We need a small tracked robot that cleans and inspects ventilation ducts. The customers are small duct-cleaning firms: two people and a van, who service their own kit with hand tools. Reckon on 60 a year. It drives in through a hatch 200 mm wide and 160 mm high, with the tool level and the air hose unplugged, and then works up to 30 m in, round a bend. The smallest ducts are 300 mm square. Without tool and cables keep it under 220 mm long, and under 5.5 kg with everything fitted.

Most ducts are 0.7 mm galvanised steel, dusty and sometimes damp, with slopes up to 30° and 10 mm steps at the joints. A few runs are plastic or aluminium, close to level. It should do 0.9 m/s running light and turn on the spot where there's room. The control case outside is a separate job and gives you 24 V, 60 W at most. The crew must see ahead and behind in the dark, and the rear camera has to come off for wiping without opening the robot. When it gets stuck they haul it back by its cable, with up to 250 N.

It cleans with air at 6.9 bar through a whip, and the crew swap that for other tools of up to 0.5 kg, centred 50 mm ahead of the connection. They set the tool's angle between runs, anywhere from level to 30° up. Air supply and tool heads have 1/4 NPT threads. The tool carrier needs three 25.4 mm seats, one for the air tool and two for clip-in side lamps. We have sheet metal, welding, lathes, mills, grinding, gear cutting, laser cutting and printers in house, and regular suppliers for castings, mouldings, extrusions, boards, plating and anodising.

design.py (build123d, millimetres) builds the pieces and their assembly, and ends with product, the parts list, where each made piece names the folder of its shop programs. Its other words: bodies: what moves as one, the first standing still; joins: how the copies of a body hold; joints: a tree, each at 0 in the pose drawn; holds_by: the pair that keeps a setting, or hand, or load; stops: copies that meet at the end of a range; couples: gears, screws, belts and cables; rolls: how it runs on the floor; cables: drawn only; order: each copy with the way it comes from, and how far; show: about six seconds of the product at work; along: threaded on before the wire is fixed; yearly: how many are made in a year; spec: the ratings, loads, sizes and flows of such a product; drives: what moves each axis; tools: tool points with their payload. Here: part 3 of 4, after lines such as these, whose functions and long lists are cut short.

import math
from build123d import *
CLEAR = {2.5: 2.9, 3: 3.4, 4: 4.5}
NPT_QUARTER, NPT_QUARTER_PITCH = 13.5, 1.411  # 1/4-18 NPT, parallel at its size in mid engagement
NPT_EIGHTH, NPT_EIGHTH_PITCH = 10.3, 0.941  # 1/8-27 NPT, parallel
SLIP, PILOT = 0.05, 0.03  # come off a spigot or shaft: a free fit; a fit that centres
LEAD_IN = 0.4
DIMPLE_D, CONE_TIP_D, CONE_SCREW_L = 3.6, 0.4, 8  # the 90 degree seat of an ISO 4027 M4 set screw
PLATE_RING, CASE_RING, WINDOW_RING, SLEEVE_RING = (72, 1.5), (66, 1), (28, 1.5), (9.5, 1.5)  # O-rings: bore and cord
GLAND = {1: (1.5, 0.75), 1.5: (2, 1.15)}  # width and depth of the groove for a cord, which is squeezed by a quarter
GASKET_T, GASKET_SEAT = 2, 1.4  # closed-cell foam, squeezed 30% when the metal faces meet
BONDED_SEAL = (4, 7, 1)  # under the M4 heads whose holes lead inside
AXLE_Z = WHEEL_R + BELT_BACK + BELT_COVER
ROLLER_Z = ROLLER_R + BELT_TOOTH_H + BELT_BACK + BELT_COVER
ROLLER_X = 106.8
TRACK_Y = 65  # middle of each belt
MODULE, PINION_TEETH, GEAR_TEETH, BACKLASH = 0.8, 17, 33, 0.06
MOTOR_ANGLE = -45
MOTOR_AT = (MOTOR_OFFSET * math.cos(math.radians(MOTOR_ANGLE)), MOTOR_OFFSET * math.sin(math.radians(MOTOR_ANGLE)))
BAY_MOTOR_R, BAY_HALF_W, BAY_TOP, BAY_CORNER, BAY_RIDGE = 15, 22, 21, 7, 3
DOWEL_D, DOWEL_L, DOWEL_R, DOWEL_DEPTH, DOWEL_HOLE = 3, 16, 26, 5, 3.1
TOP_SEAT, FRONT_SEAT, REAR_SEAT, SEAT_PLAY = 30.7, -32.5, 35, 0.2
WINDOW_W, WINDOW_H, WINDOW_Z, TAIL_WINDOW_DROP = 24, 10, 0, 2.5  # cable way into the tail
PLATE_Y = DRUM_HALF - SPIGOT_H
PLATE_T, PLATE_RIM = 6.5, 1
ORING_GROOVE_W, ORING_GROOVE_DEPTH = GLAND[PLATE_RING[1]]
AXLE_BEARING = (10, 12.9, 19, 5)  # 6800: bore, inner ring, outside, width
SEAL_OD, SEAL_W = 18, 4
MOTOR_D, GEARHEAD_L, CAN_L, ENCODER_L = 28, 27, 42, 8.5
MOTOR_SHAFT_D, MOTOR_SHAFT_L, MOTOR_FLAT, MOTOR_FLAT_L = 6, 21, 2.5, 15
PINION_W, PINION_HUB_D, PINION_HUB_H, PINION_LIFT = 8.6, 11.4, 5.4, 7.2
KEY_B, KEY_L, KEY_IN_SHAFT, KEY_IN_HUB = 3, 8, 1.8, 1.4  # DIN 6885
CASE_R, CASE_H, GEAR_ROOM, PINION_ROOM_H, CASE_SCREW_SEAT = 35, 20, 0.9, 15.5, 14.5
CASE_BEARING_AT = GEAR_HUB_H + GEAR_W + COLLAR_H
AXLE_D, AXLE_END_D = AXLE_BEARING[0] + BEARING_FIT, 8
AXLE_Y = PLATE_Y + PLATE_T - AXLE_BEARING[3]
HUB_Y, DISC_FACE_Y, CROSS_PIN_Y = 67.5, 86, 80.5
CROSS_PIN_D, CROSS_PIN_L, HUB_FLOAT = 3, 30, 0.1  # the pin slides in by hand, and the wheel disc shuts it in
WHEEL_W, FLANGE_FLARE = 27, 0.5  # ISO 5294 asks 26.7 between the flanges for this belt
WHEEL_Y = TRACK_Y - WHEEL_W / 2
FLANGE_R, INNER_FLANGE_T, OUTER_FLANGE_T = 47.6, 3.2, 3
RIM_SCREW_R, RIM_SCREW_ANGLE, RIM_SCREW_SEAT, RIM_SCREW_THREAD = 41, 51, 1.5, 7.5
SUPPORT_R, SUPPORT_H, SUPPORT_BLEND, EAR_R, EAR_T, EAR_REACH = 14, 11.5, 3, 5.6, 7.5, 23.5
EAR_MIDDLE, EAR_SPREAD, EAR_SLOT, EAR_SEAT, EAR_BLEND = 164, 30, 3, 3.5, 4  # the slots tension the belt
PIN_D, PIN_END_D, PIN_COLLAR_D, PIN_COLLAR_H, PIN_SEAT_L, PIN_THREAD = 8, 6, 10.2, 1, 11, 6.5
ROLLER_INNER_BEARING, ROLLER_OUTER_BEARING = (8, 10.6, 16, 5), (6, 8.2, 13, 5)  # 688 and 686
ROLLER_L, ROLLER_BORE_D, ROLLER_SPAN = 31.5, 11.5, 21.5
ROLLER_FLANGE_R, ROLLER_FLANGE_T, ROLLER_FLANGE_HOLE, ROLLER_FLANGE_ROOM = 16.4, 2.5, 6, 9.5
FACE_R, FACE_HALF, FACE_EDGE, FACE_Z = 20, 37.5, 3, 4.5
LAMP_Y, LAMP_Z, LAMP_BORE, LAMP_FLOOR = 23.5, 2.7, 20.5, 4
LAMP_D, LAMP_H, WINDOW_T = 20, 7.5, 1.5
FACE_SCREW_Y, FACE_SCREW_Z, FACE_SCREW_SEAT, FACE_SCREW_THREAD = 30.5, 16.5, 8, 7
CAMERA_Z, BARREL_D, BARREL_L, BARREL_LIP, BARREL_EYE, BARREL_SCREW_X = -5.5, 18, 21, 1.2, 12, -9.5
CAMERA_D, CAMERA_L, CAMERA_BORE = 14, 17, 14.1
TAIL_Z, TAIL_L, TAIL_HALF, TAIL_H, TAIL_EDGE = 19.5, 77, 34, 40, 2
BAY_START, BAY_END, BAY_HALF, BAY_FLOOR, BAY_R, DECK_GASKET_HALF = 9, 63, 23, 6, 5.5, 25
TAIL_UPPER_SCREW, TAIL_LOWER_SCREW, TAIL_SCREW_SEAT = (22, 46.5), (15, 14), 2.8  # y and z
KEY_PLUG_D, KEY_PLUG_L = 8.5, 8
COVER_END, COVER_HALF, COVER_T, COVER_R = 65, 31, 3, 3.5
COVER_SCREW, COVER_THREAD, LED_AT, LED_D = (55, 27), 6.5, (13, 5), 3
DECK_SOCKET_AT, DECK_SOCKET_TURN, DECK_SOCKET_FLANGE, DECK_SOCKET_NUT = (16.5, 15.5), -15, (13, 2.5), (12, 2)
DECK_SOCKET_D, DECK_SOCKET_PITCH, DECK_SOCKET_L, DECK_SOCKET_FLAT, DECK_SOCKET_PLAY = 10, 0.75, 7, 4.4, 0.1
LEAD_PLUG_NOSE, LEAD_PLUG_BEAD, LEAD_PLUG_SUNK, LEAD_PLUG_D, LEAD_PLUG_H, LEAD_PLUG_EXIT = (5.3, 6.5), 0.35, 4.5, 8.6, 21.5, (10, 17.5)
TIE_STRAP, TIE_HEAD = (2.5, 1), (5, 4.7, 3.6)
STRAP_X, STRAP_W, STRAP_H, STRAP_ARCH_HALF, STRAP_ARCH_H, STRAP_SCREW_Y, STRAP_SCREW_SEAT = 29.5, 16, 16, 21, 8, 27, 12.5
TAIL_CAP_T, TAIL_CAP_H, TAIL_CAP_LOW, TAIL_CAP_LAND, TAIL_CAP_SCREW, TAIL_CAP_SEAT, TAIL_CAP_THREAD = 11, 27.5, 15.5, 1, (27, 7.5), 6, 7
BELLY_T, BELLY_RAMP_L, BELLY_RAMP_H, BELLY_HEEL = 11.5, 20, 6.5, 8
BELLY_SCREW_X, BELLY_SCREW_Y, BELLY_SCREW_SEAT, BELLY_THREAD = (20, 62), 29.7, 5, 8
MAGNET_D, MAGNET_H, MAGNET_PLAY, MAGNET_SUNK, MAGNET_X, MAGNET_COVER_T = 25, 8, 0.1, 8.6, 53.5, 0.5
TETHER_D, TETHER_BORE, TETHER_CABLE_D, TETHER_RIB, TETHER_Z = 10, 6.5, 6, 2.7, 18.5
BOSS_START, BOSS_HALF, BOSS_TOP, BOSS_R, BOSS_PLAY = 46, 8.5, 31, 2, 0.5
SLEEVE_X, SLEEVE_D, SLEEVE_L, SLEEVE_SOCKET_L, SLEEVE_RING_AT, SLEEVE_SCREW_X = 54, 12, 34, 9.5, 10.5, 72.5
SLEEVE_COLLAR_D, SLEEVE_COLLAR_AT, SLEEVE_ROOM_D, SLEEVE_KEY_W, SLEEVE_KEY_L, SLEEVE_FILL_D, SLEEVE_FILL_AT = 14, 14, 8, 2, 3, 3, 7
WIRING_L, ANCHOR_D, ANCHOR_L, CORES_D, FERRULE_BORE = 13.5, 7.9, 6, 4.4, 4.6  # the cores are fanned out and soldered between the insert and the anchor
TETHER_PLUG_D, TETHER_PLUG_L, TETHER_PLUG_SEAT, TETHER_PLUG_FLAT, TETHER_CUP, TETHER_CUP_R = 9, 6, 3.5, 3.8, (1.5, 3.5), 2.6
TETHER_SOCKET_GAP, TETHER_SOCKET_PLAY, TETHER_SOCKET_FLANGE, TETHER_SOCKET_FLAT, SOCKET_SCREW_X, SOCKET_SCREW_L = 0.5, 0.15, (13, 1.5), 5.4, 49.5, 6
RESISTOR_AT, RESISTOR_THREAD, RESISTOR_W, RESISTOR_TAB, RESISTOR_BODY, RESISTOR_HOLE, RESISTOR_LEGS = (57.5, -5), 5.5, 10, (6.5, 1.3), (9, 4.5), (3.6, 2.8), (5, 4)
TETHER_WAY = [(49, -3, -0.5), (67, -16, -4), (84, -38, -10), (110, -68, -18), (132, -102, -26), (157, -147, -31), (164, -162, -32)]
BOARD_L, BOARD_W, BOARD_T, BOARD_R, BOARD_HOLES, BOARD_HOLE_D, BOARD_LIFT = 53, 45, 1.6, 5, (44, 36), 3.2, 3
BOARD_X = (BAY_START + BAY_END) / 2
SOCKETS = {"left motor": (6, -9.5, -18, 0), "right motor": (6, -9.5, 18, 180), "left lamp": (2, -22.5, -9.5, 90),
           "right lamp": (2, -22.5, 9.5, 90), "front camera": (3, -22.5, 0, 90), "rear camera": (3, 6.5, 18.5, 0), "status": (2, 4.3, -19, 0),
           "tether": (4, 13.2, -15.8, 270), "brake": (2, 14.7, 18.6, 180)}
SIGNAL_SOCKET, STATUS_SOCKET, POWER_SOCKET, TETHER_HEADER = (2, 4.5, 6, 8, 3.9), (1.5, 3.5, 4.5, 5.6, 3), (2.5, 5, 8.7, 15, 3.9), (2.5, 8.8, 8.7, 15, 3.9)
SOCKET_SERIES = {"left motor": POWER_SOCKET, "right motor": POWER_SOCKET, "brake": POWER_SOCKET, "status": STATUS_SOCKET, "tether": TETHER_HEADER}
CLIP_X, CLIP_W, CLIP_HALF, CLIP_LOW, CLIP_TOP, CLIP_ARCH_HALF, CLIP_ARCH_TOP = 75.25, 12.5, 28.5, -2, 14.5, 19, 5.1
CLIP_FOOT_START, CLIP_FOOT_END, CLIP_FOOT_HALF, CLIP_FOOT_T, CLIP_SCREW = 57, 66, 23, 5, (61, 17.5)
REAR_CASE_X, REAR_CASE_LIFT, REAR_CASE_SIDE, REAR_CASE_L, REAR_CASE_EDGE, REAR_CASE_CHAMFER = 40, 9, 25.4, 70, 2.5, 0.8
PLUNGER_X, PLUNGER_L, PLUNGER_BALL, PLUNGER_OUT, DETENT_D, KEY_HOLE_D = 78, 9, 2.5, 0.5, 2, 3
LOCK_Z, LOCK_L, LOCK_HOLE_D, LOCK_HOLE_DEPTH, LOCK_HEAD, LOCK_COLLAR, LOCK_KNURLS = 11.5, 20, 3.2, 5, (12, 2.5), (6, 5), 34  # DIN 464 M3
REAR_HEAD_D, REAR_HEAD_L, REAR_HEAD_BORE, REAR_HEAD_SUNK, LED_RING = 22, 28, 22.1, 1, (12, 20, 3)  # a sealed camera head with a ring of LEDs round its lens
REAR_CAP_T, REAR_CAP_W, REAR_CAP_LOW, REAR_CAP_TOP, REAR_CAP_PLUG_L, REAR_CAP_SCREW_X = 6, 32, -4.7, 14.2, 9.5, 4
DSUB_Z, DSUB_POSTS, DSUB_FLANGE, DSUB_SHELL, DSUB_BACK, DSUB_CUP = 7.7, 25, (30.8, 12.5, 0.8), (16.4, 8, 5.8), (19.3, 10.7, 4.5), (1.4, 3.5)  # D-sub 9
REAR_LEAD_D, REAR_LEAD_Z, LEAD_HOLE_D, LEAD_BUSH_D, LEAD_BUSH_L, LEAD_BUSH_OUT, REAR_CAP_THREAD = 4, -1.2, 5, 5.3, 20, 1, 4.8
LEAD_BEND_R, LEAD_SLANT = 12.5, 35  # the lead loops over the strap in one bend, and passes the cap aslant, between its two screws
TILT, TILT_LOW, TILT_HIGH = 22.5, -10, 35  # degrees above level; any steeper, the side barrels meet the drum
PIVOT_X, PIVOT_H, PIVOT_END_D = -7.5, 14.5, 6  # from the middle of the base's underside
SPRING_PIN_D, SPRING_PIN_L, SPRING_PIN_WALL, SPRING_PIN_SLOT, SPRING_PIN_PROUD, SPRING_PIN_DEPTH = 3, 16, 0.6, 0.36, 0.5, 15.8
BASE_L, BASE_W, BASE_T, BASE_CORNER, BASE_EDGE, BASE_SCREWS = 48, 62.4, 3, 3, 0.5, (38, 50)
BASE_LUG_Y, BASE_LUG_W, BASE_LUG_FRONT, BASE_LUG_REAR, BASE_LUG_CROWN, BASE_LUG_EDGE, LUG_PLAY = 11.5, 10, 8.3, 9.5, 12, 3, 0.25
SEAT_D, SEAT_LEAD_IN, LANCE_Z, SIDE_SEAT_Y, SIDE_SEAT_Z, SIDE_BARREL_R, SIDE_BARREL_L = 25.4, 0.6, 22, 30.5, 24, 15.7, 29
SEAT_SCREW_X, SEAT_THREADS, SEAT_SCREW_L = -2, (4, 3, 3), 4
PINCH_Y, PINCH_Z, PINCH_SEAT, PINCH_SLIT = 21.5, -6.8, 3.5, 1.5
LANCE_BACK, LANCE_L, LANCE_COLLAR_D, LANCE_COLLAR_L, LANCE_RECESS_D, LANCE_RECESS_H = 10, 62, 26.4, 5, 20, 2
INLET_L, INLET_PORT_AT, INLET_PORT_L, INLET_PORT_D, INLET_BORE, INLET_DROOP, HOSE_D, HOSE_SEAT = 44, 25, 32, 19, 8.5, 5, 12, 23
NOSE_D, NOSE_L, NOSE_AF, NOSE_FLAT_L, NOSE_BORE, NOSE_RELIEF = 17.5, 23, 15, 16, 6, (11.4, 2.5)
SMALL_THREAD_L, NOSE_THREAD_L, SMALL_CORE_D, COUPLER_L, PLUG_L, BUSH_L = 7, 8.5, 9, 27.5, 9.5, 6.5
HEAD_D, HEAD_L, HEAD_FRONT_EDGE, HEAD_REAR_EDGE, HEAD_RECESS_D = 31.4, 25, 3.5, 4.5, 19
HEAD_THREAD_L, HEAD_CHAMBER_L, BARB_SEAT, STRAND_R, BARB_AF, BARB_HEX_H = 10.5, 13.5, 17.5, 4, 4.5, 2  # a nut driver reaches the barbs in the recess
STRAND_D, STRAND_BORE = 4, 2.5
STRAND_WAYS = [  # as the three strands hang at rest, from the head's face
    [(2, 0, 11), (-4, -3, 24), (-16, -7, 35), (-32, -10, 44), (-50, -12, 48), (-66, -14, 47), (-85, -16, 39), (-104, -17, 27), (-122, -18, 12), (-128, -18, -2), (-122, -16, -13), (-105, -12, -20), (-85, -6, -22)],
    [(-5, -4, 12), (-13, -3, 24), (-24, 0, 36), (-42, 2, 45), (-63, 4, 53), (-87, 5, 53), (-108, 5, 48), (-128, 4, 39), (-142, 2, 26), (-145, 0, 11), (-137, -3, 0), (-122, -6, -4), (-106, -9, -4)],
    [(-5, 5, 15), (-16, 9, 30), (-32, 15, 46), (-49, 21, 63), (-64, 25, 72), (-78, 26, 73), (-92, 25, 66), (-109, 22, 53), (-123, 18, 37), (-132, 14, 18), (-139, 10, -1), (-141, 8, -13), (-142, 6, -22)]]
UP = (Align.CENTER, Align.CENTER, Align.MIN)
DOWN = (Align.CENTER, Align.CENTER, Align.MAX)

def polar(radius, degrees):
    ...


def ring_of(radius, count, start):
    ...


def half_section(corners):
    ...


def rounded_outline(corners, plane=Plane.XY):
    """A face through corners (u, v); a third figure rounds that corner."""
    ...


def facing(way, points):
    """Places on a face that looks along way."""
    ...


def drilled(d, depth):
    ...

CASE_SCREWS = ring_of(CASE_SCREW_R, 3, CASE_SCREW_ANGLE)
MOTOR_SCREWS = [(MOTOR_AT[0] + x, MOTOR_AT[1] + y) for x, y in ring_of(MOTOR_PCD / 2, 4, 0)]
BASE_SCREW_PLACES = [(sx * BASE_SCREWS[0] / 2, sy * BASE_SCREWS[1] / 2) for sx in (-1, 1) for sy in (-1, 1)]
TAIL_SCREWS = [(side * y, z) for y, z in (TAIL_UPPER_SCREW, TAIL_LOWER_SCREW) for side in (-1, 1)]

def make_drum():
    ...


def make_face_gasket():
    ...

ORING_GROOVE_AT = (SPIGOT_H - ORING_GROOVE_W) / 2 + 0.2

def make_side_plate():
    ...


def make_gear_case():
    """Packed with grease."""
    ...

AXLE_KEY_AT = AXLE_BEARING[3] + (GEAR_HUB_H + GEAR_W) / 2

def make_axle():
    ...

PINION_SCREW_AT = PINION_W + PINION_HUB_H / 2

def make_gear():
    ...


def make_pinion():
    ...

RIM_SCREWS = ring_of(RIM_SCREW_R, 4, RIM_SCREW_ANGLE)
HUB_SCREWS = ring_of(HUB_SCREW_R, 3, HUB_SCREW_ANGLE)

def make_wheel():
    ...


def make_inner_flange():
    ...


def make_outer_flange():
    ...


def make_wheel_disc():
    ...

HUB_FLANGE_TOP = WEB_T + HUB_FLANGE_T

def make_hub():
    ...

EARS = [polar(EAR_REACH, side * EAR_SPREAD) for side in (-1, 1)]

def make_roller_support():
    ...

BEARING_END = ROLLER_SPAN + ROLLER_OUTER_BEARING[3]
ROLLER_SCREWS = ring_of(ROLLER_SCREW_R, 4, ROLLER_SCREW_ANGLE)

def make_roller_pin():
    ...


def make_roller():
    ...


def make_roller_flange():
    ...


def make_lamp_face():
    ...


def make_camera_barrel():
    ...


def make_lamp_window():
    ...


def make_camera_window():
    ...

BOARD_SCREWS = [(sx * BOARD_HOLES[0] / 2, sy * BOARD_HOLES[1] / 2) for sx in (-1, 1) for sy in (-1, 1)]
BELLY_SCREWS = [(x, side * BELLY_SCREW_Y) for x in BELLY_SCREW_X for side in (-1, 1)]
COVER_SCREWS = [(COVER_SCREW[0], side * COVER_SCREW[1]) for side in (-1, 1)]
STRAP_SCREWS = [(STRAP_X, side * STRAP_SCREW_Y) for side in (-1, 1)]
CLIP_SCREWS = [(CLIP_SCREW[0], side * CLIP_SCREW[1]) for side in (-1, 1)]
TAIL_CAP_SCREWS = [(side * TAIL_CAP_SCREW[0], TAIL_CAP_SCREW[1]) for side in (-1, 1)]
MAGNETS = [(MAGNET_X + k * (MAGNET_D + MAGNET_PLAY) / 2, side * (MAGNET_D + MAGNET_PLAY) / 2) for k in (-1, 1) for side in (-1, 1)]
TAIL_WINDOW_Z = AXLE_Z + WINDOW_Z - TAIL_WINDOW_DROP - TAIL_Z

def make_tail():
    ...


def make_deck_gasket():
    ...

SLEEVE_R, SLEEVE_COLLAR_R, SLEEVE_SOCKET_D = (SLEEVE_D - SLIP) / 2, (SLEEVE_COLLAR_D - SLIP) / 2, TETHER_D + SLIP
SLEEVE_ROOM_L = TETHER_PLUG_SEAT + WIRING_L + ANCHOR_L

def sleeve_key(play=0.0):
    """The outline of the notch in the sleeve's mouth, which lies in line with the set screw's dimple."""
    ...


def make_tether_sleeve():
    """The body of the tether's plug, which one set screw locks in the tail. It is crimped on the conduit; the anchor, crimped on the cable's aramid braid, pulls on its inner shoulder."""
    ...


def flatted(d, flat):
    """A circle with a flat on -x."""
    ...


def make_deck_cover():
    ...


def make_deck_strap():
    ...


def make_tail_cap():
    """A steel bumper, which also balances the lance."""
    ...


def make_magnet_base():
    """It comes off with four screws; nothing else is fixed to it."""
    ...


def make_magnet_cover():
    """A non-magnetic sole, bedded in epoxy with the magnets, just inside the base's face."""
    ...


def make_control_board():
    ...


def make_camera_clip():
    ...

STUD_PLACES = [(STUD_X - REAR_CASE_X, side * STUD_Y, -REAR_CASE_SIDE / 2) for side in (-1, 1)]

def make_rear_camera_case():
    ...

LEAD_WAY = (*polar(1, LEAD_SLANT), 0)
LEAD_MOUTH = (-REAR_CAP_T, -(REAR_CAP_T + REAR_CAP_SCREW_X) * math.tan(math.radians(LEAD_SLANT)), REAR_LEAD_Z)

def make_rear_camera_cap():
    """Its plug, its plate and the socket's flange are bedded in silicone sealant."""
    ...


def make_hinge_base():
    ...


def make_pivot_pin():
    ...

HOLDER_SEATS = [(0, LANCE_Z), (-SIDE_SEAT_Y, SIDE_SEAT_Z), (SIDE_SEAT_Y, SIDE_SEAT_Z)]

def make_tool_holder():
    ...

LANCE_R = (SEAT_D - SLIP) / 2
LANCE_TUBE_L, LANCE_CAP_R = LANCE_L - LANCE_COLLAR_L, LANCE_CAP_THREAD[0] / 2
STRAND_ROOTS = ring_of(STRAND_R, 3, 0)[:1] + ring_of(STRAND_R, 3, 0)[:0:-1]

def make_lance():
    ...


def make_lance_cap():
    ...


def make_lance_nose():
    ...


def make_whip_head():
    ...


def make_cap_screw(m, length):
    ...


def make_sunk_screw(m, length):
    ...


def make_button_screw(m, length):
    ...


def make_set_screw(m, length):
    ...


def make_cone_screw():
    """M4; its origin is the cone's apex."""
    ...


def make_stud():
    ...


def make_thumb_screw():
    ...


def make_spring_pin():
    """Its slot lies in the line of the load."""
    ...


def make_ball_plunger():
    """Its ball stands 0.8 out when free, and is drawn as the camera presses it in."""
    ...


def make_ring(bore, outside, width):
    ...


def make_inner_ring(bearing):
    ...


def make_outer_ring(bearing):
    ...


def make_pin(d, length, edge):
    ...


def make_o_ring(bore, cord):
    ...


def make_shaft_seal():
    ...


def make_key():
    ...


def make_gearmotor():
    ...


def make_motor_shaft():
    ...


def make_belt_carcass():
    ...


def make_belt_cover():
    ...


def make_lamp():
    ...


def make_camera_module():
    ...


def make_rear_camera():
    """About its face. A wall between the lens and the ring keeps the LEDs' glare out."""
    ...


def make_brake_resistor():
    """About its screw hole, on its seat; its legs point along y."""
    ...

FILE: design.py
def make_dsub_socket():
    width, height, depth = DSUB_SHELL
    with BuildPart() as socket:
        with BuildSketch():
            RectangleRounded(*DSUB_FLANGE[:2], 1)
            with GridLocations(DSUB_POSTS, 0, 2, 1):
                Circle(1.6, mode=Mode.SUBTRACT)
        extrude(amount=DSUB_FLANGE[2])
        shell = [(-width / 2 + 1, -height / 2, 2), (width / 2 - 1, -height / 2, 2), (width / 2 + 0.4, height / 2, 2), (-width / 2 - 0.4, height / 2, 2)]
        extrude(rounded_outline(shell), amount=DSUB_FLANGE[2] + depth, dir=(0, 0, 1))
        with BuildSketch():
            RectangleRounded(*DSUB_BACK[:2], 2.2)
        extrude(amount=-DSUB_BACK[2])
        contacts = [(2.77 * (k - (count - 1) / 2), y) for count, y in ((5, 1.42), (4, -1.42)) for k in range(count)]
        with Locations([(x, y, DSUB_FLANGE[2] + depth) for x, y in contacts]):
            drilled(1.1, 4)
        with Locations([(x, y, -DSUB_BACK[2]) for x, y in contacts]):  # solder cups
            Cylinder(DSUB_CUP[0] / 2, DSUB_CUP[1], align=DOWN)
    return socket.part


def make_jack_post():
    with BuildPart() as post:
        with BuildSketch():
            RegularPolygon(4.75 / 2, 6, major_radius=False, rotation=30)
            Circle(1.4, mode=Mode.SUBTRACT)
        extrude(amount=5.5)
        Cylinder(1.5, 1, align=UP)
        Cylinder(1.5, 5.5, align=DOWN)
    return post.part


def make_socket(ways, series=SIGNAL_SOCKET):
    pitch, width, height, plug_h, ends = series
    with BuildPart() as socket:
        Box(pitch * (ways - 1) + ends, width, height, align=UP)
        Box(pitch * (ways - 1) + ends - 0.1, width - 1.3, plug_h, align=UP)
        with Locations((0, width / 2, 2)):  # the plug's key lies in this notch
            Box(pitch * (ways - 1) - 1, 1, height, align=UP, mode=Mode.SUBTRACT)
    return socket.part


def tether_nose(play=0.0):
    """A flat keys it."""
    return flatted(TETHER_PLUG_D + 2 * play, TETHER_PLUG_FLAT + play)


def solder_cups(z, align, mode=Mode.ADD):
    with Locations([(x, y, z) for x, y in ring_of(TETHER_CUP_R, 8, 22.5)]):
        Cylinder(TETHER_CUP[0] / 2, TETHER_CUP[1], align=align, mode=mode)


def make_tether_plug():
    """Its key lies in the sleeve's notch."""
    with BuildPart() as plug:
        extrude(Pos(X=SLEEVE_KEY_W / 2 - SLEEVE_ROOM_D / 2) * sleeve_key(SLIP), amount=-SLEEVE_KEY_W)
        split(bisect_by=Plane.XY)
        Cylinder((SLEEVE_ROOM_D - SLIP) / 2, TETHER_PLUG_SEAT, align=UP)
        solder_cups(TETHER_PLUG_SEAT, UP)
        extrude(tether_nose(), amount=-TETHER_PLUG_L)
        chamfer(plug.faces().sort_by(Axis.Z)[0].edges(), 0.5)
    return plug.part


def make_tether_potting():
    """It fills the sleeve round the soldered cups and the cores."""
    with BuildPart() as potting:
        with Locations((0, 0, TETHER_PLUG_SEAT)):
            Cylinder(SLEEVE_ROOM_D / 2, WIRING_L, align=UP)
        solder_cups(TETHER_PLUG_SEAT, UP, Mode.SUBTRACT)
        with Locations((0, 0, TETHER_PLUG_SEAT + WIRING_L)):
            drilled(FERRULE_BORE, WIRING_L - TETHER_CUP[1])
    return potting.part

TETHER_SOCKET_BACK = BOSS_START - SLEEVE_X - TETHER_SOCKET_FLANGE[1]


def make_tether_socket():
    """Along the plug, as that is. Its flange bears on the boss, and a set screw on the flat of its shell holds and clocks it."""
    flange_r, seat = TETHER_SOCKET_FLANGE[0] / 2, BOSS_START - SLEEVE_X
    with BuildPart() as socket:
        revolve(half_section([(0, TETHER_SOCKET_BACK), (flange_r, TETHER_SOCKET_BACK, 0.3), (flange_r, seat), (SLEEVE_R, seat), (SLEEVE_R, -TETHER_SOCKET_GAP, LEAD_IN), (0, -TETHER_SOCKET_GAP)]), Axis.Z)
        extrude(tether_nose(TETHER_SOCKET_PLAY), amount=-TETHER_PLUG_L - 0.2, mode=Mode.SUBTRACT)
        chamfer(socket.faces().sort_by(Axis.Z)[-1].inner_wires()[0].edges(), 0.5)
        with Locations((-TETHER_SOCKET_FLAT, 0, SOCKET_SCREW_X - SLEEVE_X)):
            Box(SLEEVE_D, SLEEVE_D, CLEAR[3], align=(Align.MAX, Align.CENTER, Align.CENTER), mode=Mode.SUBTRACT)
        solder_cups(TETHER_SOCKET_BACK, DOWN)
    return socket.part


def snap_bead(r):
    """Upward, round the foot of the lead's plug: a lead-in of 20 degrees and a return of 45."""
    return [(r, -LEAD_PLUG_SUNK), (r + LEAD_PLUG_BEAD, 1 - LEAD_PLUG_SUNK), (r, 1 + LEAD_PLUG_BEAD - LEAD_PLUG_SUNK)]


def make_deck_socket():
    """An O-ring under its flange seals it."""
    (flange_d, top), bore, floor = DECK_SOCKET_FLANGE, (LEAD_PLUG_NOSE[1] + SLIP) / 2, -LEAD_PLUG_SUNK - 0.5
    with BuildPart() as socket:
        extrude(flatted(DECK_SOCKET_D, DECK_SOCKET_FLAT), amount=-DECK_SOCKET_L)
        revolve(half_section([(0, 0), (flange_d / 2, 0), (flange_d / 2, top, 0.5), (0, top)]), Axis.Z)
        revolve(half_section([(0, floor), (bore, floor), *snap_bead(bore), (bore, top - 0.5), (bore + 0.5, top), (0, top)]), Axis.Z, mode=Mode.SUBTRACT)
    return socket.part


def make_deck_socket_nut():
    across_flats, thickness = DECK_SOCKET_NUT
    with BuildPart() as nut:
        with BuildSketch():
            RegularPolygon(across_flats / 2, 6, major_radius=False)
            Circle(DECK_SOCKET_D / 2, mode=Mode.SUBTRACT)
        extrude(amount=thickness)
    return nut.part


def make_lead_plug():
    """Moulded on the rear camera's lead. It is pushed in by its head, which stands above the strap, and its slit nose snaps into the socket."""
    (inner, outer), r, seat, (reach, high) = (d / 2 for d in LEAD_PLUG_NOSE), LEAD_PLUG_D / 2, DECK_SOCKET_FLANGE[1], LEAD_PLUG_EXIT
    with BuildPart() as plug:
        revolve(half_section([(0, seat), (inner, seat), (inner, -LEAD_PLUG_SUNK), *snap_bead(outer), (outer, seat), (r, seat, 0.3), (r, LEAD_PLUG_H, 1), (0, LEAD_PLUG_H)]), Axis.Z)
        with Locations((0, 0, seat - 1)):
            Box(LEAD_PLUG_D, 1, LEAD_PLUG_H, align=DOWN, mode=Mode.SUBTRACT)
            Box(1, LEAD_PLUG_D, LEAD_PLUG_H, align=DOWN, mode=Mode.SUBTRACT)
        with Locations(facing((0, -1, 0), [(0, 0, high)])):
            Cone(3.3, REAR_LEAD_D / 2 + 0.4, reach, align=UP)
    return plug.part


def make_cable_tie():
    """Drawn tight on the rear camera's lead; it bears on the lead's bush when the lead is pulled."""
    r, (width, thick), (head_l, head_w, head_h) = REAR_LEAD_D / 2, TIE_STRAP, TIE_HEAD
    with BuildPart() as tie:
        with Locations((-r - thick / 2, 0, -r - head_h / 2)):
            Box(head_l, head_w, head_h)
            fillet(tie.edges().filter_by(Axis.Z), head_l / 5)
            fillet(tie.faces().sort_by(Axis.Z)[0].edges(), thick / 3)
            Box(2 * thick, width + 0.6, head_h, mode=Mode.SUBTRACT)
            Box(thick, width, head_h)  # the tail, cut flush
        with BuildSketch(Plane.XZ):
            Circle(r + thick)
            Rectangle(r + thick, r + thick, align=Align.MAX)
            Circle(r, mode=Mode.SUBTRACT)
            Rectangle(r, r, align=Align.MAX, mode=Mode.SUBTRACT)
        extrude(amount=width / 2, both=True)
    return tie.part


def make_status_lamp():
    with BuildPart() as lamp:
        Cylinder(1.48, 5.2, align=UP)
        fillet(lamp.edges().sort_by(Axis.Z)[-1], 1.4)
        Cylinder(1.9, 1, align=UP)
        Box(3, 0.5, 4, align=DOWN)
    return lamp.part


def tether_way():
    """The conduit leaves its sleeve in one easy bend and runs out straight."""
    run_out = (Vector(TETHER_WAY[-1]) - Vector(TETHER_WAY[-2])).normalized()
    return Edge.make_spline([Vector(p) for p in ((SLEEVE_L, 0, 0), *TETHER_WAY)], tangents=[Vector(1, 0, 0), run_out], scale=False)


def make_tether():
    """The first span of the 30 m conduit."""
    way, start = tether_way(), SLEEVE_L - SLEEVE_SOCKET_L
    ribs = int(way.length / TETHER_RIB)
    hoop = lambda at, along, d: Wire.make_circle(d / 2, Plane(at, x_dir=along.cross(Vector(0, 0, 1)), z_dir=along))
    straight = lambda x, d: hoop((x, 0, 0), Vector(1, 0, 0), d)
    bent = lambda at, d: hoop(way @ at, way % at, d)
    outside = [straight(start, TETHER_D), straight(SLEEVE_L - 0.5, TETHER_D)]
    outside += [bent((k + part) / ribs, TETHER_D - dip) for k in range(ribs) for part, dip in ((0, 1), (0.33, 0), (0.67, 0))] + [bent(1, TETHER_D - 1)]
    inside = [straight(start, TETHER_BORE)] + [bent(k / 24, TETHER_BORE) for k in range(25)]
    walls = [face for hoops in (outside, inside) for face in Shell.make_loft(hoops, ruled=True).faces()]
    with BuildPart() as tether:
        add(Solid(Shell(walls + [Face(outside[end], [inside[end]]) for end in (0, -1)])).fix(), clean=False)
    return tether.part


def hexagon(across, start, length):
    extrude(Pos(Z=start) * Face(Wire.make_polygon(ring_of(across / math.sqrt(3), 6, 0)), [Wire.make_circle(NPT_EIGHTH / 2)]), amount=length, dir=(0, 0, 1))


def make_air_inlet():
    """A long elbow, whose head swivels on its stem."""
    thread, collar = NPT_QUARTER / 2, HOSE_D / 2 + 2
    with BuildPart() as inlet:
        revolve(half_section([(0, -10), (thread, -10, 0.8), (thread, 0), (6, 0), (6, 16), (7.3, 17), (7.3, 41, 0.5), (5.5, 41), (5.5, 42), (7.2, 42, 0.4), (7.2, INLET_L, 0.6), (0, INLET_L)]), Axis.Z)
        hexagon(15, 0, 6)
        with BuildSketch(Plane.YZ):
            with Locations((0, INLET_PORT_AT)):
                Polygon((0, 0), (0, 6.5), (HOSE_SEAT - INLET_PORT_L + 2, 6.5), (HOSE_SEAT - INLET_PORT_L - 1, INLET_PORT_D / 2), (3 - INLET_PORT_L, INLET_PORT_D / 2), (3 - INLET_PORT_L, collar),
                        (-INLET_PORT_L, collar), (-INLET_PORT_L, 0), align=None)
        revolve(axis=Axis((0, 0, INLET_PORT_AT), (0, 1, 0)))
        with Locations(facing((0, -1, 0), [(0, -INLET_PORT_L, INLET_PORT_AT)])):
            drilled(HOSE_D, HOSE_SEAT)
            drilled(INLET_BORE, INLET_PORT_L)
        with Locations((0, 0, INLET_PORT_AT + HOSE_D / 2)):
            drilled(INLET_BORE, INLET_L + 10)
    return inlet.part


def make_coupler():
    thread = NPT_EIGHTH / 2
    bands = [(8.2, 0, 0.5), (8.2, 8.5, 0.5), (7.2, 8.5), (7.2, 13), (8.2, 13, 0.5), (8.2, 17.5, 0.3), (7.6, 17.5), (7.6, 20), (8.2, 20, 0.3), (8.2, 25, 0.6), (6.7, 25), (6.7, COUPLER_L, 0.6)]
    with BuildPart() as coupler:
        revolve(half_section([(2.5, -SMALL_THREAD_L), (thread, -SMALL_THREAD_L, 0.6), (thread, 0), *bands, (4, COUPLER_L), (4, COUPLER_L - 12), (2.5, COUPLER_L - 12)]), Axis.Z)
        with BuildSketch():  # spanner flats
            Circle(10)
            RegularPolygon(14.5 / 2, 6, major_radius=False, mode=Mode.SUBTRACT)
        extrude(amount=8.5, mode=Mode.SUBTRACT)
        with BuildSketch(Plane.XY.offset(10)):  # knurled grips
            with PolarLocations(7.85, 20):
                Polygon((0, 0), (0.4, -1.3), (0.4, 1.3), align=None)
        extrude(amount=COUPLER_L, mode=Mode.SUBTRACT)
    return coupler.part


def make_coupler_plug():
    thread = NPT_EIGHTH / 2
    with BuildPart() as plug:
        revolve(half_section([(2.4, -12), (3.98, -12, 0.6), (3.98, 0), (5.5, 0), (5.5, PLUG_L - 2), (thread, PLUG_L - 2), (thread, PLUG_L + SMALL_THREAD_L, 0.6), (2.4, PLUG_L + SMALL_THREAD_L)]), Axis.Z)
        hexagon(12.7, 1.5, PLUG_L - 3.5)
    return plug.part


def make_reducing_bush():
    with BuildPart() as bush:
        revolve(half_section([(NPT_EIGHTH / 2, 0), (NPT_QUARTER / 2, 0), (NPT_QUARTER / 2, BUSH_L + 9, 0.8), (4, BUSH_L + 9), (4, SMALL_THREAD_L + 1), (NPT_EIGHTH / 2, SMALL_THREAD_L + 1)]), Axis.Z)
        hexagon(14.3, 0, BUSH_L)
    return bush.part


def make_barb():
    with BuildPart() as barb:
        revolve(half_section([(0.8, -3.5), (1.5, -3.5, 0.3), (1.5, BARB_HEX_H), (1.25, BARB_HEX_H), (1.25, 3.5), (1.45, 3.5), (1.25, 5.3), (1.45, 5.3), (1.1, 7), (0.8, 7)]), Axis.Z)
        with BuildSketch():
            RegularPolygon(BARB_AF / 2, 6, major_radius=False)
            Circle(1.5, mode=Mode.SUBTRACT)
        extrude(amount=BARB_HEX_H)
    return barb.part


def make_strand(number):
    root, points, sunk = STRAND_ROOTS[number], STRAND_WAYS[number], BARB_SEAT + BARB_HEX_H - HEAD_L
    hang = Edge.make_spline([Vector(p) for p in ((*root, sunk), (*root, sunk / 2), root, *points)], tangents=[Vector(0, 0, 1), Vector(points[-1]) - Vector(points[-2])])
    with BuildPart() as strand:
        sweep(Pos(*root, sunk) * Face(Wire.make_circle(STRAND_D / 2), [Wire.make_circle(STRAND_BORE / 2)]), hang)
    return strand.part


# ================================================================ places
def looking(way, *point):
    return Plane(point, z_dir=way).location


DRUM = Pos(Z=AXLE_Z)
SIDES = [DRUM * Rot(X=90), DRUM * Rot(Z=180) * Rot(X=90)]  # left, right: z runs outward along the axle
PLATES = [side * Pos(Z=PLATE_Y) for side in SIDES]
CASES = [plate * Pos(Z=PLATE_T) for plate in PLATES]
MOTORS = [plate * Pos(MOTOR_AT) for plate in PLATES]
PINION_TURN = Rot(Z=MOTOR_ANGLE + 180 + 180 / PINION_TEETH + MOTOR_ANGLE * GEAR_TEETH / PINION_TEETH)
PINIONS = [motor * PINION_TURN * Pos(Z=PINION_LIFT) for motor in MOTORS]
AXLES = [side * Pos(Z=AXLE_Y) for side in SIDES]
WHEELS = [side * Pos(Z=WHEEL_Y) for side in SIDES]
RIMS = [wheel * Pos(Z=WHEEL_W) for wheel in WHEELS]
HUBS = [side * Pos(Z=HUB_Y) for side in SIDES]
TRACKS = [Pos(Y=way * TRACK_Y) * SIDES[0] for way in (-1, 1)]
STUBS = [Pos(ROLLER_X, way * TAIL_HALF, ROLLER_Z) * Rot(X=-90 * way) for way in (-1, 1)]
SUPPORTS = [stub * Rot(Z=-way * EAR_MIDDLE) for stub, way in zip(STUBS, (-1, 1))]
ROLLERS = [stub * Pos(Z=SUPPORT_H + PIN_COLLAR_H) for stub in STUBS]
FACE = DRUM * Pos(FRONT_SEAT, 0, FACE_Z)
LAMPS = [FACE * looking((-1, 0, 0), -LAMP_FLOOR, side * LAMP_Y, LAMP_Z) for side in (-1, 1)]
BARREL = FACE * looking((-1, 0, 0), 0, 0, CAMERA_Z)
TAIL = Pos(REAR_SEAT, 0, TAIL_Z)
DECK = TAIL * Pos(Z=TAIL_H)
BOARD = TAIL * Pos(BOARD_X, 0, BAY_FLOOR + BOARD_LIFT)
TETHER = TAIL * Pos(SLEEVE_X, 0, TETHER_Z)
SLEEVE = TETHER * Rot(Y=90)
RESISTOR = TAIL * Pos(*RESISTOR_AT, BOSS_TOP)
DECK_SOCKET = DECK * Pos(DECK_SOCKET_AT) * Rot(Z=DECK_SOCKET_TURN)
REAR_CASE = DECK * Pos(REAR_CASE_X, 0, REAR_CASE_LIFT + REAR_CASE_SIDE / 2)
REAR_EYE = REAR_CASE * looking((1, 0, 0), REAR_CASE_L - REAR_HEAD_SUNK, 0, 0)
LEAD_BUSH = REAR_CASE * Pos(LEAD_MOUTH) * Rot(Z=LEAD_SLANT) * Pos(X=-LEAD_BUSH_OUT) * Rot(Y=90)
TIE = LEAD_BUSH * Pos(Z=LEAD_BUSH_L + TIE_HEAD[1] / 2) * Rot(Z=90) * Rot(X=90)
DSUB = REAR_CASE * Plane((-REAR_CAP_T, 0, DSUB_Z), x_dir=(0, -1, 0), z_dir=(-1, 0, 0)).location
BASE = DRUM * Pos(Z=TOP_SEAT)
PIVOT = BASE * Pos(PIVOT_X, 0, PIVOT_H)
HOLDER = PIVOT * Rot(Y=TILT)
LANCE = HOLDER * Pos(LANCE_BACK, 0, LANCE_Z) * Rot(Y=-90)
NOSE = LANCE * Pos(Z=LANCE_L - LANCE_RECESS_H)
COUPLER = NOSE * Pos(Z=NOSE_L)
HEAD = COUPLER * Pos(Z=COUPLER_L + PLUG_L + BUSH_L)
FLIP = Rot(X=180)
INLET = LANCE * FLIP * Rot(Z=-INLET_DROOP)


def socket_place(name):
    ways, x, y, turn = SOCKETS[name]
    return BOARD * Pos(x, y, BOARD_T) * Rot(Z=turn)


def each(places, part):
    return [place * part for place in places]


def spread(places, points, z):
    return [place * Pos(x, y, z) for place in places for x, y in points]


def lifted(places, z):
    return [place * Pos(Z=z) for place in places]


if __name__ == "__main__":
    axle_bearings = [place for case in CASES for place in (case * Pos(Z=-AXLE_BEARING[3]), case * Pos(Z=CASE_BEARING_AT))]
    assembly = Compound(children=[
        DRUM * make_drum(),  # Drum-1
        *each(PLATES, make_side_plate()),  # Side plate
        *each(lifted(PLATES, ORING_GROOVE_AT + ORING_GROOVE_W / 2), make_o_ring(*PLATE_RING)),  # Plate O ring
        *each(lifted(CASES, -GLAND[CASE_RING[1]][1] / 2), make_o_ring(*CASE_RING)),  # Case O ring
        *each(spread(PLATES, [(0, DOWEL_R)], -DOWEL_DEPTH), make_pin(DOWEL_D, DOWEL_L, 0.3)),  # Dowel
        *each(CASES, make_gear_case()),  # Gear case
        *each(spread(CASES, CASE_SCREWS, CASE_SCREW_SEAT) + [TAIL * looking((1, 0, 0), TAIL_SCREW_SEAT, y, z) for y, z in TAIL_SCREWS[2:]], make_ring(*BONDED_SEAL)),  # Bonded seal
        *each(spread(CASES, CASE_SCREWS, CASE_SCREW_SEAT + BONDED_SEAL[2]), make_cap_screw(4, 30)),  # Case screw
        *each(axle_bearings, make_outer_ring(AXLE_BEARING)),  # Axle bearing outer
        *each(axle_bearings, make_inner_ring(AXLE_BEARING)),  # Axle bearing inner
        *each(lifted(CASES, CASE_H - SEAL_W), make_shaft_seal()),  # Shaft seal
        *each(MOTORS, make_gearmotor()),  # Gearmotor
        *each([motor * PINION_TURN for motor in MOTORS], make_motor_shaft()),  # Gearmotor shaft
        *each(spread(CASES, MOTOR_SCREWS, 0), make_sunk_screw(3, 10)),  # Motor screw
        *each(PINIONS, make_pinion()),  # Pinion
        *each([pinion * looking((1, 0, 0), MOTOR_FLAT + 3, 0, PINION_SCREW_AT) for pinion in PINIONS], make_set_screw(3, 3)),  # Pinion set screw
        *each(AXLES, make_axle()),  # Axle
        *each([axle * Pos(AXLE_D / 2 - KEY_IN_SHAFT, 0, AXLE_KEY_AT) * Rot(Y=90) for axle in AXLES], make_key()),  # Key
        *each(CASES, make_gear()),  # Gear
        *each(HUBS, make_hub()),  # Hub
        *each([side * looking((1, 0, 0), -CROSS_PIN_L / 2, 0, CROSS_PIN_Y) for side in SIDES], make_pin(CROSS_PIN_D, CROSS_PIN_L, 0.3)),  # Cross pin
        *each(spread(HUBS, HUB_SCREWS, HUB_FLANGE_TOP), make_cap_screw(3, 8)),  # Hub screw
        *each(WHEELS, make_wheel()),  # Wheel
        *each(lifted(WHEELS, -INNER_FLANGE_T), make_inner_flange()),  # Inner flange
        *each([place * FLIP for place in spread(WHEELS, RIM_SCREWS, -INNER_FLANGE_T)], make_sunk_screw(2.5, 10)),  # Inner flange screw
        *each(RIMS, make_outer_flange()),  # Outer flange
        *each(RIMS, make_wheel_disc()),  # Wheel disc
        *each(spread(RIMS, RIM_SCREWS, RIM_SCREW_SEAT), make_cap_screw(2.5, 8)),  # Rim screw
        *each(TRACKS, make_belt_carcass()),  # Track belt
        *each(TRACKS, make_belt_cover()),  # Track tread
        *each(SUPPORTS, make_roller_support()),  # Roller support
        *each(spread(SUPPORTS, EARS, EAR_SEAT), make_cap_screw(4, 10)),  # Support screw
        *each(ROLLERS, make_roller_pin()),  # Roller pin
        *each(ROLLERS, make_roller()),  # Roller
        *each(ROLLERS, make_outer_ring(ROLLER_INNER_BEARING)),  # Roller large bearing outer
        *each(ROLLERS, make_inner_ring(ROLLER_INNER_BEARING)),  # Roller large bearing inner
        *each(lifted(ROLLERS, ROLLER_SPAN), make_outer_ring(ROLLER_OUTER_BEARING)),  # Roller small bearing outer
        *each(lifted(ROLLERS, ROLLER_SPAN), make_inner_ring(ROLLER_OUTER_BEARING)),  # Roller small bearing inner
        *each(lifted(ROLLERS, BEARING_END), make_ring(3.2, 7, 0.5)),  # Pin washer
        *each(lifted(ROLLERS, BEARING_END + 0.5), make_button_screw(3, 6)),  # Pin screw
        *each(lifted(ROLLERS, ROLLER_L), make_roller_flange()),  # Roller flange
        *each(spread(ROLLERS, ROLLER_SCREWS, ROLLER_L + ROLLER_FLANGE_T), make_sunk_screw(2.5, 8)),  # Roller flange screw
        DRUM * Plane.YZ.offset(FRONT_SEAT + GASKET_SEAT - GASKET_T).location * make_face_gasket(),  # Face gasket-1
        FACE * make_lamp_face(),  # Lamp face-1
        *each([FACE * looking((-1, 0, 0), -FACE_SCREW_SEAT, side * FACE_SCREW_Y, FACE_SCREW_Z) for side in (-1, 1)], make_cap_screw(2.5, 14)),  # Face screw
        *each(LAMPS, make_lamp()),  # Lamp
        *each(lifted(LAMPS, LAMP_H), make_lamp_window()),  # Lamp window
        BARREL * make_camera_barrel(),  # Camera barrel-1
        FACE * looking((0, 0, -1), BARREL_SCREW_X, 0, CAMERA_Z - (BARREL_D - SLIP) / 2 - 5) * make_button_screw(3, 5),  # Barrel screw-1
        BARREL * Pos(Z=BARREL_L - BARREL_LIP - WINDOW_T) * make_camera_window(),  # Camera window-1
        BARREL * Pos(Z=BARREL_L - BARREL_LIP - WINDOW_T - CAMERA_L) * make_camera_module(),  # Camera-1
        TAIL * make_tail(),  # Tail-1
        TAIL * looking((1, 0, 0), GLAND[WINDOW_RING[1]][1] / 2, 0, TAIL_WINDOW_Z) * make_o_ring(*WINDOW_RING),  # Window O ring-1
        *each([TAIL * looking((1, 0, 0), TAIL_SCREW_SEAT, y, z) for y, z in TAIL_SCREWS[:2]], make_cap_screw(4, 12)),  # Tail upper screw
        *each([TAIL * looking((1, 0, 0), TAIL_SCREW_SEAT + BONDED_SEAL[2], y, z) for y, z in TAIL_SCREWS[2:]], make_cap_screw(4, 10)),  # Tail lower screw
        *each([TAIL * looking((-1, 0, 0), TAIL_L, y, z) for y, z in TAIL_SCREWS[2:]], make_pin(KEY_PLUG_D, KEY_PLUG_L, 1)),  # Key hole plug
        TAIL * Pos(X=TAIL_L) * make_tail_cap(),  # Tail cap-1
        *each([TAIL * looking((1, 0, 0), TAIL_L + TAIL_CAP_SEAT, y, z) for y, z in TAIL_CAP_SCREWS], make_cap_screw(3, 12)),  # Tail cap screw
        TAIL * make_magnet_base(),  # Magnet base-1
        *each([place * FLIP for place in spread([TAIL], BELLY_SCREWS, -BELLY_SCREW_SEAT)], make_cap_screw(3, 12)),  # Base screw
        *each(spread([TAIL], MAGNETS, MAGNET_SUNK - BELLY_T - MAGNET_H), make_pin(MAGNET_D, MAGNET_H, 0.2)),  # Magnet
        TAIL * Pos(Z=MAGNET_SUNK - BELLY_T - MAGNET_H - MAGNET_COVER_T) * make_magnet_cover(),  # Magnet cover-1
        TETHER * make_tether(),  # Tether-1
        SLEEVE * make_tether_sleeve(),  # Tether sleeve-1
        SLEEVE * Pos(Z=SLEEVE_ROOM_L - ANCHOR_L) * make_ring(TETHER_CABLE_D, ANCHOR_D, ANCHOR_L),  # Tether anchor-1
        SLEEVE * Pos(Z=SLEEVE_ROOM_L - ANCHOR_L) * make_ring(FERRULE_BORE, TETHER_CABLE_D, ANCHOR_L),  # Tether ferrule-1
        SLEEVE * make_tether_potting(),  # Tether potting-1
        SLEEVE * make_tether_plug(),  # Tether plug-1
        SLEEVE * Pos(Z=SLEEVE_RING_AT + GLAND[SLEEVE_RING[1]][0] / 2) * make_o_ring(*SLEEVE_RING),  # Sleeve O ring-1
        TAIL * Pos(SLEEVE_SCREW_X, 0, TETHER_Z + SLEEVE_COLLAR_R - DIMPLE_D / 2) * make_cone_screw(),  # Tether set screw-1
        BOARD * make_control_board(),  # Control board-1
        *each(spread([BOARD], BOARD_SCREWS, BOARD_T), make_button_screw(3, 10)),  # Board screw
        SLEEVE * make_tether_socket(),  # Tether socket-1
        TAIL * Pos(SOCKET_SCREW_X, 0, TETHER_Z + TETHER_SOCKET_FLAT + SOCKET_SCREW_L) * make_set_screw(3, SOCKET_SCREW_L),  # Socket set screw-1
        socket_place("tether") * make_socket(4, TETHER_HEADER),  # Tether header-1
        RESISTOR * make_brake_resistor(),  # Brake resistor-1
        RESISTOR * Pos(Z=RESISTOR_TAB[1]) * make_button_screw(3, 6),  # Resistor screw-1
        socket_place("brake") * make_socket(2, POWER_SOCKET),  # Resistor plug-1
        *each(map(socket_place, ("left motor", "right motor")), make_socket(6, POWER_SOCKET)),  # Motor plug
        *each(map(socket_place, ("front camera", "rear camera")), make_socket(3)),  # Camera plug
        *each(map(socket_place, ("left lamp", "right lamp")), make_socket(2)),  # Lamp plug
        socket_place("status") * make_socket(2, STATUS_SOCKET),  # Status plug-1
        DECK * Pos(Z=-COVER_T - GASKET_SEAT) * make_deck_gasket(),  # Deck gasket-1
        DECK * Pos(Z=-COVER_T) * make_deck_cover(),  # Deck cover-1
        *each(spread([DECK], COVER_SCREWS, 0), make_sunk_screw(3, 8)),  # Cover screw
        DECK_SOCKET * make_deck_socket(),  # Deck socket-1
        DECK_SOCKET * Pos(Z=-COVER_T) * FLIP * make_deck_socket_nut(),  # Deck socket nut-1
        DECK_SOCKET * make_lead_plug(),  # Lead plug-1
        TIE * make_cable_tie(),  # Cable tie-1
        DECK * Pos(*LED_AT, -COVER_T - 1) * make_status_lamp(),  # Status lamp-1
        DECK * Pos(X=STRAP_X) * make_deck_strap(),  # Deck strap-1

        *each(spread([DECK], STRAP_SCREWS, STRAP_SCREW_SEAT), make_cap_screw(3, 20)),  # Strap screw
        DECK * make_camera_clip(),  # Camera clip-1
        *each(spread([DECK], CLIP_SCREWS, CLIP_FOOT_T), make_button_screw(3, 8)),  # Clip screw
        REAR_CASE * make_rear_camera_case(),  # Rear camera case-1
        *each([REAR_CASE * Pos(place) * FLIP for place in STUD_PLACES], make_stud()),  # Camera case screw
        DECK * Pos(PLUNGER_X, 0, REAR_CASE_LIFT) * make_ball_plunger(),  # Ball plunger-1
        DECK * looking((0, 1, 0), PLUNGER_X, CLIP_HALF, LOCK_Z) * make_thumb_screw(),  # Thumb screw-1
        REAR_EYE * make_rear_camera(),  # Rear camera-1
        REAR_EYE * Pos(Z=-LED_RING[2]) * make_ring(*LED_RING),  # Rear lamp-1
        REAR_CASE * make_rear_camera_cap(),  # Rear camera cap-1
        *each([REAR_CASE * looking((0, side, 0), REAR_CAP_SCREW_X, side * REAR_CASE_SIDE / 2, 0) for side in (-1, 1)], make_button_screw(2.5, 6)),  # Camera cap screw
        LEAD_BUSH * make_ring(REAR_LEAD_D, LEAD_BUSH_D, LEAD_BUSH_L),  # Lead bush-1
        DSUB * make_dsub_socket(),  # D sub socket-1
        *each(spread([DSUB], [(-DSUB_POSTS / 2, 0), (DSUB_POSTS / 2, 0)], DSUB_FLANGE[2]), make_jack_post()),  # Jack post
        BASE * make_hinge_base(),  # Hinge base-1
        *each(spread([BASE], BASE_SCREW_PLACES, BASE_T), make_sunk_screw(3, 8)),  # Hinge screw
        PIVOT * Rot(X=90) * make_pivot_pin(),  # Pivot pin-1
        *each([PIVOT * Pos(BASE_LUG_REAR + SPRING_PIN_PROUD, side * BASE_LUG_Y) * Rot(Y=90) for side in (-1, 1)], make_spring_pin()),  # Pivot spring pin
        HOLDER * make_tool_holder(),  # Tool holder-1
        *each([HOLDER * looking((1, 0, 0), PINCH_SEAT, side * PINCH_Y, PINCH_Z) for side in (-1, 1)], make_button_screw(3, 8)),  # Pinch screw
        HOLDER * Pos(SEAT_SCREW_X, 0, LANCE_Z + LANCE_R - DIMPLE_D / 2) * make_cone_screw(),  # Lance set screw-1
        *each([HOLDER * Pos(SEAT_SCREW_X, y, z + SEAT_D / 2 + SEAT_SCREW_L) for y, z in HOLDER_SEATS[1:]], make_set_screw(3, SEAT_SCREW_L)),  # Seat set screw
        LANCE * make_lance(),  # Lance-1
        LANCE * Pos(Z=LANCE_TUBE_L) * make_lance_cap(),  # Lance cap-1
        INLET * make_air_inlet(),  # Air inlet-1
        NOSE * make_lance_nose(),  # Lance nose-1
        COUPLER * make_coupler(),  # Quick coupler-1
        COUPLER * Pos(Z=COUPLER_L) * make_coupler_plug(),  # Coupler plug-1
        HEAD * Pos(Z=-BUSH_L) * make_reducing_bush(),  # Reducing bush-1
        HEAD * make_whip_head(),  # Whip head-1
        *each(spread([HEAD], STRAND_ROOTS, BARB_SEAT), make_barb()),  # Barb
        HEAD * Pos(Z=HEAD_L) * make_strand(0),  # Upper strand-1
        HEAD * Pos(Z=HEAD_L) * make_strand(1),  # Left strand-1
        HEAD * Pos(Z=HEAD_L) * make_strand(2),  # Right strand-1
    ])

# ================================================================ the product
ALUMINIUM, STAINLESS = "aluminium 6061-T6", "stainless steel 303"
CLEAR_ANODISED, BLACK_ANODISED, RED_ANODISED, DARK_STAINLESS = "aluminium", "#17171a anodised", "#8e0f1e anodised", "#4a4741 stainless steel"
MATT_ANODISED, BRIGHT, BLACK = "#2a2b30 anodised", "stainless steel", "blackened steel"
GEARMOTOR = "planetary gear motor 28 mm, 24 V, 35 W, 1.8 A, 27:1, 0.75 N m at 355 rpm, 1.5 N m peak, 400 rpm unloaded, encoder"
TETHER_CONNECTOR = "keyed circular connector, 2 power contacts 8 A and 6 signal contacts"
REAR_CAMERA = "sealed pipe camera head 22 x 28, colour, 3.6 mm lens, with a ring of 12 white LEDs, 60 lm, 5 V 1 W"
CONE_SCREW = "cone point set screw ISO 4027 M4 x 8"
BELT = "timing belt 165 L 100, endless, with 4 mm red rubber cover"
QUICK_COUPLING = "quick coupling DN5 with plug, 1/8 NPT, 35 bar"
LEFT_WAY, RIGHT_WAY = [0, -1, 0], [0, 1, 0]


def made(name, material, finish, **more):
    return {name: {"folder": name.lower().replace(" ", "_"), "material": material, "finish": finish, **more}}


def bought(name, what, finish=None, material=None, grams=None, **more):
    return {name: {key: value for key, value in dict(bought=what, finish=finish, material=material, grams=grams, **more).items() if value is not None}}


def thread(male, d, pitch, start, end, x=0, y=0):
    return {"male": male, "d": d, "pitch": pitch, "from": [x, y, start], "to": [x, y, end]}


def names(piece, count, group=0):
    """The copies of a piece; with group, those of that side or set."""
    return [f"{piece}-{group * count + k + 1}" for k in range(count)]


def spot(place, *point):
    return list((place * Pos(*point)).position) if point else list(place.position)


def way(place, *direction):
    return list((place * Pos(*direction)).position - place.position)


def put(copies, direction=None, travel=None, **more):
    step = {"put": [copies] if isinstance(copies, str) else copies, **more}
    return step if direction is None else {**step, "from": list(direction), "travel": travel}


def back(direction):
    return [-v for v in direction]


def wheel_body(k):
    counts = {"Axle": 1, "Key": 1, "Gear": 1, "Axle bearing inner": 2, "Hub": 1, "Cross pin": 1, "Hub screw": 3, "Wheel": 1, "Inner flange": 1, "Inner flange screw": 4, "Outer flange": 1, "Wheel disc": 1, "Rim screw": 4}
    return [copy for piece, count in counts.items() for copy in names(piece, count, k)]


def roller_body(k):
    return [f"{piece}-{k + 1}" for piece in ("Roller", "Roller large bearing outer", "Roller small bearing outer", "Roller flange")] + names("Roller flange screw", 4, k)


def drive_steps(k):
    """One side's drive, built on the bench and slid into the drum."""
    n, out = k + 1, (LEFT_WAY, RIGHT_WAY)[k]
    bearing = lambda number: [f"Axle bearing outer-{number}", f"Axle bearing inner-{number}"]
    return [{"group": f"axle {n}", "steps": [put(f"Axle-{n}"), put(f"Key-{n}", way(AXLES[k], 1, 0, 0), 10), put(f"Gear-{n}", back(out), 25), put(bearing(2 * n - 1), back(out), 15), put(bearing(2 * n), out, 40)]},
            {"group": f"gear case {n}", "steps": [put(f"Gear case-{n}"), put(f"Shaft seal-{n}", out, 15)]},
            {"group": f"drive {n}", "steps": [
                put(f"Side plate-{n}"), put(f"Plate O ring-{n}", back(out), 15), put(f"Dowel-{n}", out, 25), put(f"Case O ring-{n}", out, 15),
                put([f"Gearmotor-{n}", f"Gearmotor shaft-{n}"], back(out), 30), put(names("Motor screw", 4, k), out, 20), put(f"Pinion-{n}", out, 25),
                put(f"Pinion set screw-{n}", way(PINIONS[k], 1, 0, 0), 8), put(f"@axle {n}", out, 30), put(f"@gear case {n}", out, 50)]},
            put(f"@drive {n}", out, 100), put(names("Bonded seal", 3, k), out, 15), put(names("Case screw", 3, k), out, 40)]


def track_steps(k):
    """One side's wheel, roller and belt."""
    n, out = k + 1, (LEFT_WAY, RIGHT_WAY)[k]
    bearing = lambda size: [f"Roller {size} bearing outer-{n}", f"Roller {size} bearing inner-{n}"]
    return [{"group": f"roller {n}", "steps": [put(f"Roller-{n}"), put(bearing("large"), back(out), 15), put(bearing("small"), out, 20)]},
            {"group": f"idler {n}", "steps": [put(f"Roller support-{n}"), put(f"Roller pin-{n}", out, 20), put(f"@roller {n}", out, 40), put(f"Pin washer-{n}", out, 15), put(f"Pin screw-{n}", out, 20)]},
            put(f"@idler {n}", out, 30), put(names("Support screw", 2, k), out, 25),
            {"group": f"wheel {n}", "steps": [put(f"Wheel-{n}"), put(f"Inner flange-{n}", back(out), 15), put(names("Inner flange screw", 4, k), back(out), 20),
                                              put(f"Hub-{n}", out, 25), put(names("Hub screw", 3, k), out, 25)]},
            put(f"@wheel {n}", out, 50), put(f"Cross pin-{n}", way(SIDES[k], 1, 0, 0), 65), put([f"Track belt-{n}", f"Track tread-{n}"], out, 45),
            put(f"Outer flange-{n}", out, 15), put(f"Wheel disc-{n}", out, 25), put(names("Rim screw", 4, k), out, 20),
            put(f"Roller flange-{n}", out, 15), put(names("Roller flange screw", 4, k), out, 20)]


def lead(d, finish, *points):
    """A cable on the frame, through points (place, direction)."""
    return {"d": d, "finish": finish, "through": [["frame", list(at), list(direction)] for at, direction in points]}


def plug_top(name):
    return spot(socket_place(name), 0, 0, SOCKET_SERIES.get(name, SIGNAL_SOCKET)[3]), (0, 0, 1)


def lead_loop(steps=6):
    """From the plug's outlet round one bend to the bush in the rear camera's cap, rising on the way."""
    reach, high = LEAD_PLUG_EXIT
    centre, rise = Vector(spot(DECK_SOCKET, LEAD_BEND_R, -reach, high)), LEAD_BUSH.position.Z - DECK.position.Z - high
    start, turn = 180 + DECK_SOCKET_TURN, 90 + LEAD_SLANT - DECK_SOCKET_TURN
    slope = rise / (LEAD_BEND_R * math.radians(turn))
    at = lambda t: centre + Vector(*polar(LEAD_BEND_R, start + turn * t), rise * t * t * (3 - 2 * t))
    along = lambda t: Vector(*polar(1, start + turn * t + 90), 6 * slope * t * (1 - t))
    return [(at(k / steps), along(k / steps)) for k in range(steps)] + [(spot(LEAD_BUSH), LEAD_WAY)]


def in_window(y):
    """Through the tail's window and the drum's, and over the rear motor."""
    return [((x, y, AXLE_Z + WINDOW_Z + lift), (-1, 0, rise)) for x, lift, rise in ((REAR_SEAT + BAY_START, -TAIL_WINDOW_DROP, 0.3), (BAY_HALF_W, TAIL_WINDOW_DROP, 0.2))]


AHEAD, ASTERN, UPWARD, DOWNWARD = [-1, 0, 0], [1, 0, 0], [0, 0, 1], [0, 0, -1]
TOOL_WAY = way(LANCE, 0, 0, 1)
STRANDS = ["Upper strand-1", "Left strand-1", "Right strand-1"]
HEADERS = ["Tether header-1", "Resistor plug-1", *names("Motor plug", 2), *names("Camera plug", 2), *names("Lamp plug", 2), "Status plug-1"]
MOTOR_SOCKETS = [spot(motor, 0, MOTOR_D / 2 + 1, -GEARHEAD_L - CAN_L - ENCODER_L / 2) for motor in MOTORS]
BARREL_BACK = BARREL_L - BARREL_LIP - WINDOW_T - CAMERA_L

product = {
    "name": "Tracked duct cleaning robot",
    "yearly": 60,
    "pieces": {
        **made("Drum", ALUMINIUM, RED_ANODISED), **made("Side plate", ALUMINIUM, CLEAR_ANODISED), **made("Gear case", ALUMINIUM, CLEAR_ANODISED),
        **made("Axle", STAINLESS, "stainless steel"), **made("Gear", "alloy steel 42CrMo4", "steel"), **made("Pinion", "alloy steel 42CrMo4", "steel"),
        **made("Hub", ALUMINIUM, RED_ANODISED), **made("Wheel", ALUMINIUM, BLACK_ANODISED), **made("Inner flange", ALUMINIUM, BLACK_ANODISED),
        **made("Outer flange", ALUMINIUM, BLACK_ANODISED), **made("Wheel disc", ALUMINIUM, CLEAR_ANODISED),
        **made("Roller support", STAINLESS, "stainless steel"), **made("Roller pin", STAINLESS, "stainless steel"), **made("Roller", STAINLESS, DARK_STAINLESS),
        **made("Roller flange", "acetal (POM)", "black plastic"),
        **made("Lamp face", ALUMINIUM, CLEAR_ANODISED), **made("Camera barrel", ALUMINIUM, BLACK_ANODISED), **made("Lamp window", "PC", "clear"), **made("Camera window", "PC", "clear"),
        **made("Tail", ALUMINIUM, CLEAR_ANODISED), **made("Tail cap", "mild steel S235", "black paint"), **made("Magnet base", "mild steel S235", "black paint"),
        **made("Tether sleeve", STAINLESS, "stainless steel"), **made("Face gasket", "foam", "black foam"), **made("Deck gasket", "foam", "black foam"),
        **made("Deck cover", "stainless steel 304", "stainless steel"),
